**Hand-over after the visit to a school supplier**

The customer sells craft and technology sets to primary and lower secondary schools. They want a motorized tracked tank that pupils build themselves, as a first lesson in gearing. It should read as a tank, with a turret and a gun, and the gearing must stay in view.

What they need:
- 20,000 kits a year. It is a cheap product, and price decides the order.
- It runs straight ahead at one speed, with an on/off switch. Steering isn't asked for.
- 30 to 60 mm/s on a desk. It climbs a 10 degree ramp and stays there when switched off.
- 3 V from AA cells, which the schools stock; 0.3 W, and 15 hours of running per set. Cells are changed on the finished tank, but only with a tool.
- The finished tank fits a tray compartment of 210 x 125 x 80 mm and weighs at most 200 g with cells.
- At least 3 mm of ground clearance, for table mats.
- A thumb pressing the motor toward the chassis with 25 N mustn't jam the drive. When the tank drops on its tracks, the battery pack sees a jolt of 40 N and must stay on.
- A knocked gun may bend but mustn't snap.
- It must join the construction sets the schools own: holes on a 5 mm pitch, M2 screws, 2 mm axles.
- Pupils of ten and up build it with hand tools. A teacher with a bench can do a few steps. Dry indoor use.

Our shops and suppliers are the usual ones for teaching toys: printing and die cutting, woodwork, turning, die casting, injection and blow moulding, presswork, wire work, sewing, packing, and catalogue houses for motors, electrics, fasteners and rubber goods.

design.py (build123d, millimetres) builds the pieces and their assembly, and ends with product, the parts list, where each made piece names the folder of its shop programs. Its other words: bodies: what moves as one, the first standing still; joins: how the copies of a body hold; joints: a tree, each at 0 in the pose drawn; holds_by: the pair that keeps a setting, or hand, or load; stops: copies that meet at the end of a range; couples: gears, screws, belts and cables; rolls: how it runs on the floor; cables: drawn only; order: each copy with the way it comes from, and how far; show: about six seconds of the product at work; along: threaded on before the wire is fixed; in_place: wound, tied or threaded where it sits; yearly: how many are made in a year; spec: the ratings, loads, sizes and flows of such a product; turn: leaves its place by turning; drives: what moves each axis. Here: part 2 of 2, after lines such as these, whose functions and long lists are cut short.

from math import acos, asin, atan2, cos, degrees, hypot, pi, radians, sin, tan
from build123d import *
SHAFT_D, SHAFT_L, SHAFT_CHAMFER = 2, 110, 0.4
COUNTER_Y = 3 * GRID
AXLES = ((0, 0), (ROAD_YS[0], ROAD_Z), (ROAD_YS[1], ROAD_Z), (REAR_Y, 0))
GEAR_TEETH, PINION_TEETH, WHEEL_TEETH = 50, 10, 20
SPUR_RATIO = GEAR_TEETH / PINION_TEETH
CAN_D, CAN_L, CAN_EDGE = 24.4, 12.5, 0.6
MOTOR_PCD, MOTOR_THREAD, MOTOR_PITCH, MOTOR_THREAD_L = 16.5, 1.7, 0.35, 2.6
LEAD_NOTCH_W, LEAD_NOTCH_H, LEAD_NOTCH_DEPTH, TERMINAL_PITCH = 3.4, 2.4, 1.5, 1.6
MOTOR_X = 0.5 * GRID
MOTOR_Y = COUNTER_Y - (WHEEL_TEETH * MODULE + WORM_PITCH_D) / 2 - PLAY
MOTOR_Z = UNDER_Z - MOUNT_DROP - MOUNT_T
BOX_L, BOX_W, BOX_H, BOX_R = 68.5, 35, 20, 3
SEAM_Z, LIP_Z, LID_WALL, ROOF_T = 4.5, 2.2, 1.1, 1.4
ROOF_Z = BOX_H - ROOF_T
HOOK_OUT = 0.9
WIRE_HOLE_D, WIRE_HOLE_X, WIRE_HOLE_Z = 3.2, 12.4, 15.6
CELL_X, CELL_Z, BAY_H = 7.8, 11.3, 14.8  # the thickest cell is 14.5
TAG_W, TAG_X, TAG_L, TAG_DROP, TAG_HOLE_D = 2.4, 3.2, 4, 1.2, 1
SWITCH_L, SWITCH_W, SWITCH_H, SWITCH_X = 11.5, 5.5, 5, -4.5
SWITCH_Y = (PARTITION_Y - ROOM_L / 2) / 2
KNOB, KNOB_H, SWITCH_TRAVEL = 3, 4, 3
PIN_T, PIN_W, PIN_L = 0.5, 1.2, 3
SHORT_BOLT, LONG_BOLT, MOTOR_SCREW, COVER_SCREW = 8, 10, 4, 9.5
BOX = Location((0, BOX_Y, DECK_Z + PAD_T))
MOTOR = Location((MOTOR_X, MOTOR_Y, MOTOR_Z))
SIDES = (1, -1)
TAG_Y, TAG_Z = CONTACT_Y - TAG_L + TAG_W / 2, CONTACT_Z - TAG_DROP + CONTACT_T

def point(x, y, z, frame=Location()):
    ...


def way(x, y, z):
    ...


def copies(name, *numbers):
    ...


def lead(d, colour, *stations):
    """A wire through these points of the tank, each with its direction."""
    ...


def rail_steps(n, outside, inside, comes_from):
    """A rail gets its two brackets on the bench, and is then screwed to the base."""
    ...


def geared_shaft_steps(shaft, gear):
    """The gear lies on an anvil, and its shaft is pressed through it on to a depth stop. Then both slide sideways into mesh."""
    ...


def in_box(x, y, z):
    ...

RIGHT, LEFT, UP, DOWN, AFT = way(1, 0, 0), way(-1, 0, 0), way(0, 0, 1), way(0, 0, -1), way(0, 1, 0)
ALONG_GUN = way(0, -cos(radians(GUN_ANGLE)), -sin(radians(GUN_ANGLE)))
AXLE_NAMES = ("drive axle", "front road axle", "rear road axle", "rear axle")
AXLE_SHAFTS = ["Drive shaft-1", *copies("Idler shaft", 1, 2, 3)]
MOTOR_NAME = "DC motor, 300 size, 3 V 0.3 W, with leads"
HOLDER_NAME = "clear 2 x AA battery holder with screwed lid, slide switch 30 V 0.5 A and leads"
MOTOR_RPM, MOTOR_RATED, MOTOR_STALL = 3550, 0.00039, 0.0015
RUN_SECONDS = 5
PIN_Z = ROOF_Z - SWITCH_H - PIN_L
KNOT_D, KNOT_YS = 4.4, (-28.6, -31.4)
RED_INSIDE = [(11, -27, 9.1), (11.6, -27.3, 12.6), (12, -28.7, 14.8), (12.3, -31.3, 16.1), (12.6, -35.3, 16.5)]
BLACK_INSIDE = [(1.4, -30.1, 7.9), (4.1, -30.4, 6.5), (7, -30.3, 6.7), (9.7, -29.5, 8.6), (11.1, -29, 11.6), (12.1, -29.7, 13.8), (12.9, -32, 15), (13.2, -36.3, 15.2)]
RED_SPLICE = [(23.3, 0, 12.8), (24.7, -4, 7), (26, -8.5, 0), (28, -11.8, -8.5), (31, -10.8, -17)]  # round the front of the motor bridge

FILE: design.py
BLACK_SPLICE = [(35, -11, 11.5), (38.5, -13, -0.5), (38, -10, -16)]
MINUS, PLUS = [(MOTOR_X + (CAN_D - LEAD_NOTCH_DEPTH) / 2, MOTOR_Y + side * TERMINAL_PITCH / 2, MOTOR_Z - CAN_L + LEAD_NOTCH_H / 2) for side in (-1, 1)]

product = {
    "name": "DIY motorized tracked tank kit",
    "yearly": 20000,
    "pieces": {
        "Base": {"folder": "base", "material": "ABS", "finish": "#2f8cf0 plastic"},
        "Rail": {"folder": "rail", "material": "ABS", "finish": "black plastic"},
        "Axle bracket": {"folder": "axle_bracket", "material": "steel DC01", "finish": "nickel"},
        "Drive shaft": {"folder": "drive_shaft", "material": "steel C45", "finish": "nickel"},
        "Idler shaft": {"folder": "idler_shaft", "material": "steel C45", "finish": "nickel"},
        "Countershaft": {"folder": "drive_shaft", "material": "steel C45", "finish": "nickel"},
        "Pulley": {"folder": "pulley", "material": "acetal (POM)", "finish": "white plastic"},
        "Spacer sleeve": {"folder": "spacer_sleeve", "material": "HDPE", "finish": "#b4b4b8 plastic"},
        "Collar": {"folder": "collar", "material": "HDPE", "finish": "#b4b4b8 plastic"},
        "Axle gear": {"folder": "axle_gear", "material": "acetal (POM)", "finish": "white plastic"},
        "Cluster gear": {"folder": "cluster_gear", "material": "PA6", "finish": "white plastic"},  # runs against acetal on both sides
        "Worm": {"folder": "worm", "material": "acetal (POM)", "finish": "white plastic"},
        "Motor mount": {"folder": "motor_mount", "material": "ABS", "finish": "black plastic"},
        "Motor bridge": {"folder": "motor_bridge", "material": "steel DC01", "finish": "nickel"},
        "Gun mount": {"folder": "gun_mount", "material": "PP", "finish": "black plastic"},
        "Gun rod": {"folder": "gun_rod", "material": "steel C45", "finish": "nickel"},
        "Muzzle cap": {"folder": "muzzle_cap", "material": "PP", "finish": "black plastic"},
        "Battery box": {"bought": HOLDER_NAME, "material": "ABS", "finish": "clear", "grams": 11.3},
        "Battery lid": {"bought": HOLDER_NAME, "material": "ABS", "finish": "clear", "grams": 4.3},
        "Switch cover": {"bought": HOLDER_NAME, "material": "ABS", "finish": "clear", "grams": 0.4},
        "End contact": {"bought": HOLDER_NAME, "material": "brass C260", "finish": "nickel", "grams": 0.5},
        "Bridge contact": {"bought": HOLDER_NAME, "material": "brass C260", "finish": "nickel", "grams": 1.1},
        "Contact spring": {"bought": HOLDER_NAME, "material": "spring steel", "finish": "nickel", "grams": 0.06},
        "Foam pad": {"folder": "foam_pad", "material": "foam", "finish": "clear"},  # clear acrylic mounting tape
        "Track band": {"bought": "square rubber drive belt 1.5 x 1.5, 300 long", "material": "rubber NR", "finish": "black rubber", "grams": 0.8},
        "Motor": {"bought": MOTOR_NAME, "material": "steel DC01", "finish": "zinc steel", "grams": 16,
                  "threads": [{"male": False, "d": MOTOR_THREAD, "pitch": MOTOR_PITCH, "from": [side * MOTOR_PCD / 2, 0, 0], "to": [side * MOTOR_PCD / 2, 0, -MOTOR_THREAD_L]} for side in SIDES]},
        "Motor rotor": {"bought": MOTOR_NAME, "material": "steel C45", "finish": "steel", "grams": 6},
        "Switch": {"bought": HOLDER_NAME, "material": "steel DC01", "finish": "nickel", "grams": 0.7},
        "Switch slider": {"bought": HOLDER_NAME, "material": "PA6", "finish": "black plastic", "grams": 0.1},
        "Cell": {"bought": "CELL AA", "finish": "#c4cad6 paint", "grams": 23},
        "Frame screw": {"bought": f"ISO7045 M2x{SHORT_BOLT}", "finish": "blackened steel"},
        "Mount screw": {"bought": f"ISO7045 M2x{LONG_BOLT}", "finish": "nickel"},
        "Motor screw": {"bought": f"cross-recessed pan head screw M1.7x{MOTOR_SCREW} with nylon locking patch", "material": "cold-heading steel C10C", "finish": "nickel", "grams": 0.1,
                        "threads": [{"male": True, "d": MOTOR_THREAD, "pitch": MOTOR_PITCH, "from": [0, 0, 0], "to": [0, 0, -MOTOR_SCREW]}]},
        "Cover screw": {"bought": f"TAPPING 2.2x{COVER_SCREW}"},  # comes with the holder
        "Nut": {"bought": "ISO10511 M2", "finish": "blackened steel"},
    },
    "bodies": {
        "frame": ["Base-1"],
        # The sleeve is loose on its shaft, and is only dragged round with it
        "drive axle": ["Drive shaft-1", "Axle gear-1", "Spacer sleeve-1", *copies("Pulley", 1, 5)],
        **{name: [AXLE_SHAFTS[n - 1], *copies("Pulley", n, n + 4)] for n, name in enumerate(AXLE_NAMES[1:], 2)},
        "countershaft": ["Countershaft-1", "Cluster gear-1", *copies("Collar", 1, 2)],
        "rotor": ["Motor rotor-1", "Worm-1"],
        "slider": ["Switch slider-1"],
    },
    "joins": [
        *[[f"Pulley-{n + side}", shaft, "press"] for n, shaft in enumerate(AXLE_SHAFTS, 1) for side in (0, 4)],
        ["Axle gear-1", "Drive shaft-1", "press"],
        *[[copy, "Countershaft-1", "press"] for copy in ("Cluster gear-1", "Collar-1", "Collar-2")],
        ["Worm-1", "Motor rotor-1", "press"],
        ["Gun rod-1", "Gun mount-1", "press"],
        ["Muzzle cap-1", "Gun rod-1", "press"],
        ["Foam pad-1", "Base-1", "glue"],  # the pad is double-sided tape
        ["Battery lid-1", "Foam pad-1", "glue"],
        ["Battery box-1", "Battery lid-1", "snap"],
    ],
    "joints": [
        *[{"name": name, "type": "hinge", "on": "frame", "moves": name, "at": point(0, y, z), "axis": RIGHT} for name, (y, z) in zip(AXLE_NAMES, AXLES)],
        {"name": "countershaft", "type": "hinge", "on": "frame", "moves": "countershaft", "at": point(MOTOR_X, COUNTER_Y, 0), "axis": RIGHT},
        {"name": "rotor", "type": "hinge", "on": "frame", "moves": "rotor", "at": point(0, 0, 0, MOTOR), "axis": UP},
        {"name": "switch", "type": "slide", "on": "frame", "moves": "slider", "at": point(SWITCH_X, SWITCH_Y, ROOF_Z, BOX), "axis": RIGHT,
         "range": [0, SWITCH_TRAVEL], "holds_by": ["Switch slider-1", "Switch-1"]},
    ],
    "stops": [{"joint": "switch", "at": at, "between": ["Switch slider-1", "Switch-1"]} for at in (0, SWITCH_TRAVEL)],
    "couples": [
        {"follows": "countershaft", "drive": "rotor", "ratio": 1 / WHEEL_TEETH, "between": ["Cluster gear-1", "Worm-1"]},
        {"follows": "drive axle", "drive": "countershaft", "ratio": -1 / SPUR_RATIO, "between": ["Axle gear-1", "Cluster gear-1"]},
        *[{"follows": name, "drive": "drive axle", "between": [f"Pulley-{n}", "Pulley-1"], "belt": "Track band-1"} for n, name in enumerate(AXLE_NAMES[1:], 2)],
    ],
    "rolls": {"along": [0, 1, 0], "wheels": [["rear axle", "Pulley-4"]], "driven_by": "rear axle"},
    # The motor's own ratings, at its shaft, ahead of the gearing
    "drives": [{"joint": "rotor", "by": ["Motor-1", "Motor rotor-1"], "rated": MOTOR_RATED, "peak": MOTOR_STALL, "speed": 6 * MOTOR_RPM}],
    # One rail: 3 V from two AA cells in series, 0.1 A at rated load and 0.26 A stalled, in wire of 26 and 30 AWG.
    # Plus: Cell-1, End contact-1, red lead, splice, motor. Minus: motor, splice, black lead, switch, link, End contact-2,
    # its spring, Cell-2. The bridge contact joins the cells. The switch is the stop; there is no driver, brake or sensor.
    # The holder comes wired, so the two splices are the only joints to solder. A cell put in the wrong way rests on the jaws, clear of the dimple.
    "cables": [
        lead(0.8, "black", in_box(TAG_X - CELL_X, TAG_Y, TAG_Z), in_box(SWITCH_X, SWITCH_Y, PIN_Z)),
        lead(1.3, "#d8323c", in_box(TAG_X + CELL_X, TAG_Y, TAG_Z), *[in_box(*p) for p in RED_INSIDE],
             (13.4, 27, 13.9), (15, 20, 16.8), (16.5, 12, 18.2), (20, 5, 17.4), *RED_SPLICE[:2]),
        lead(1.3, "black", in_box(SWITCH_X + SWITCH_TRAVEL + PIN_T / 2, SWITCH_Y - PIN_W / 2, PIN_Z + 1), *[in_box(*p) for p in BLACK_INSIDE],
             (13.8, 27.5, 12.2), (15.8, 20, 15), (18.2, 11, 16.6), (24.6, 2, 16.5), (30.6, -6, 14.7), *BLACK_SPLICE[:2]),
        lead(0.8, "#d8323c", *RED_SPLICE[-2:], (31.5, -8.5, -22.5), (30, -4, -26.6), (26.5, -3.5, -28.7), (23.1, -3.7, -28),
             (20.9, -1.8, -26), (20.4, 2, -25.4), (19.3, 5.6, -26.8), (17, 7.7, -28.5), PLUS),
        lead(0.8, "black", *BLACK_SPLICE[-2:], (36, -8.5, -23.5), (29.5, -6.5, -30.6), (23.6, -5.6, -30.8), (20.7, -3.9, -28.9),
             (20.1, 0, -27.6), (19.3, 3.7, -28.2), (17, 5.9, -29), MINUS),
        lead(2.3, "black", *RED_SPLICE),
        lead(2.3, "black", *BLACK_SPLICE),
        lead(KNOT_D, "#d8323c", *[in_box(WIRE_HOLE_X, y, WIRE_HOLE_Z) for y in KNOT_YS]),
    ],
    "order": [
        {"put": ["Base-1"]},
        {"group": "turret", "steps": [
            {"put": ["Motor-1", "Motor rotor-1"]},
            {"put": ["Worm-1"], "from": UP, "travel": 12},
            {"put": ["Motor mount-1"], "from": UP, "travel": 25},
            {"put": copies("Motor screw", 1, 2), "from": UP, "travel": 25}]},
        {"put": ["@turret"], "from": DOWN, "travel": 25},
        {"put": ["Gun mount-1"], "from": DOWN, "travel": 15},
        {"put": copies("Mount screw", 1, 2, 3, 4), "from": DOWN, "travel": 35},
        {"put": copies("Nut", 13, 14, 15, 16), "from": UP, "travel": 20},
        *rail_steps(2, LEFT, RIGHT, UP),
        *geared_shaft_steps("Countershaft", "Cluster gear"),
        *geared_shaft_steps("Drive shaft", "Axle gear"),
        *rail_steps(1, RIGHT, LEFT, RIGHT),  # over the plain ends of both shafts
        {"put": ["Motor bridge-1"], "from": way(0, -1, 0), "travel": 25},  # between the motor's plate and the axle gear
        {"put": copies("Frame screw", 13, 14), "from": UP, "travel": 25},
        {"put": copies("Nut", 17, 18), "from": DOWN, "travel": 10},
        # Collars and pulleys are pressed home on shims of their end float, laid against the rail or the sleeve
        {"put": ["Collar-1"], "from": RIGHT, "travel": 25},
        {"put": ["Collar-2"], "from": LEFT, "travel": 25},
        {"put": AXLE_SHAFTS[1:], "from": RIGHT, "travel": SHAFT_L},
        {"put": ["Spacer sleeve-1"], "from": RIGHT, "travel": 25},
        {"put": copies("Pulley", 1, 2, 3, 4), "from": RIGHT, "travel": 15},
        {"put": copies("Pulley", 5, 6, 7, 8), "from": LEFT, "travel": 15},
        {"group": "battery pack", "steps": [
            {"put": ["Battery box-1", "Switch-1", "Switch slider-1", "Switch cover-1", "Bridge contact-1", *copies("End contact", 1, 2), *copies("Contact spring", 1, 2)]},
            {"put": copies("Cell", 1, 2), "from": DOWN, "travel": 20},
            {"put": ["Battery lid-1"], "turn": {"at": point(0, BOX_L / 2, SEAM_Z, BOX), "axis": RIGHT, "angle": 3},
             "path": [[HOOK_OUT * v for v in AFT], [15 * v for v in DOWN]]},
            {"put": ["Cover screw-1"], "from": DOWN, "travel": 15}]},
        {"put": ["Foam pad-1"], "from": UP, "travel": 25},
        {"put": ["@battery pack"], "from": UP, "travel": 30},
        {"put": copies("Track band", 1, 2), "in_place": "wound"},  # closed loops, stretched over the rims from outside
        {"put": ["Gun rod-1"], "from": ALONG_GUN, "travel": 80},
        {"put": ["Muzzle cap-1"], "from": ALONG_GUN, "travel": 15},
    ],
    "show": [
        {"move": {"switch": SWITCH_TRAVEL}, "seconds": 0.6},
        {"move": {"rotor": 6 * MOTOR_RPM * RUN_SECONDS}, "seconds": RUN_SECONDS, "steady": True},
        {"move": {"switch": 0}, "seconds": 0.6},
    ],
    # Loads: a thumb on the motor, and the jolt of the cells when the tank drops on its tracks
    "spec": {"grams": 179, "volts": 3, "watts": 0.3, "run_hours": 15,
             "loads": [{"on": "Motor-1", "newtons": 25, "way": UP}, {"on": "Battery box-1", "newtons": 40, "way": UP}]},
}
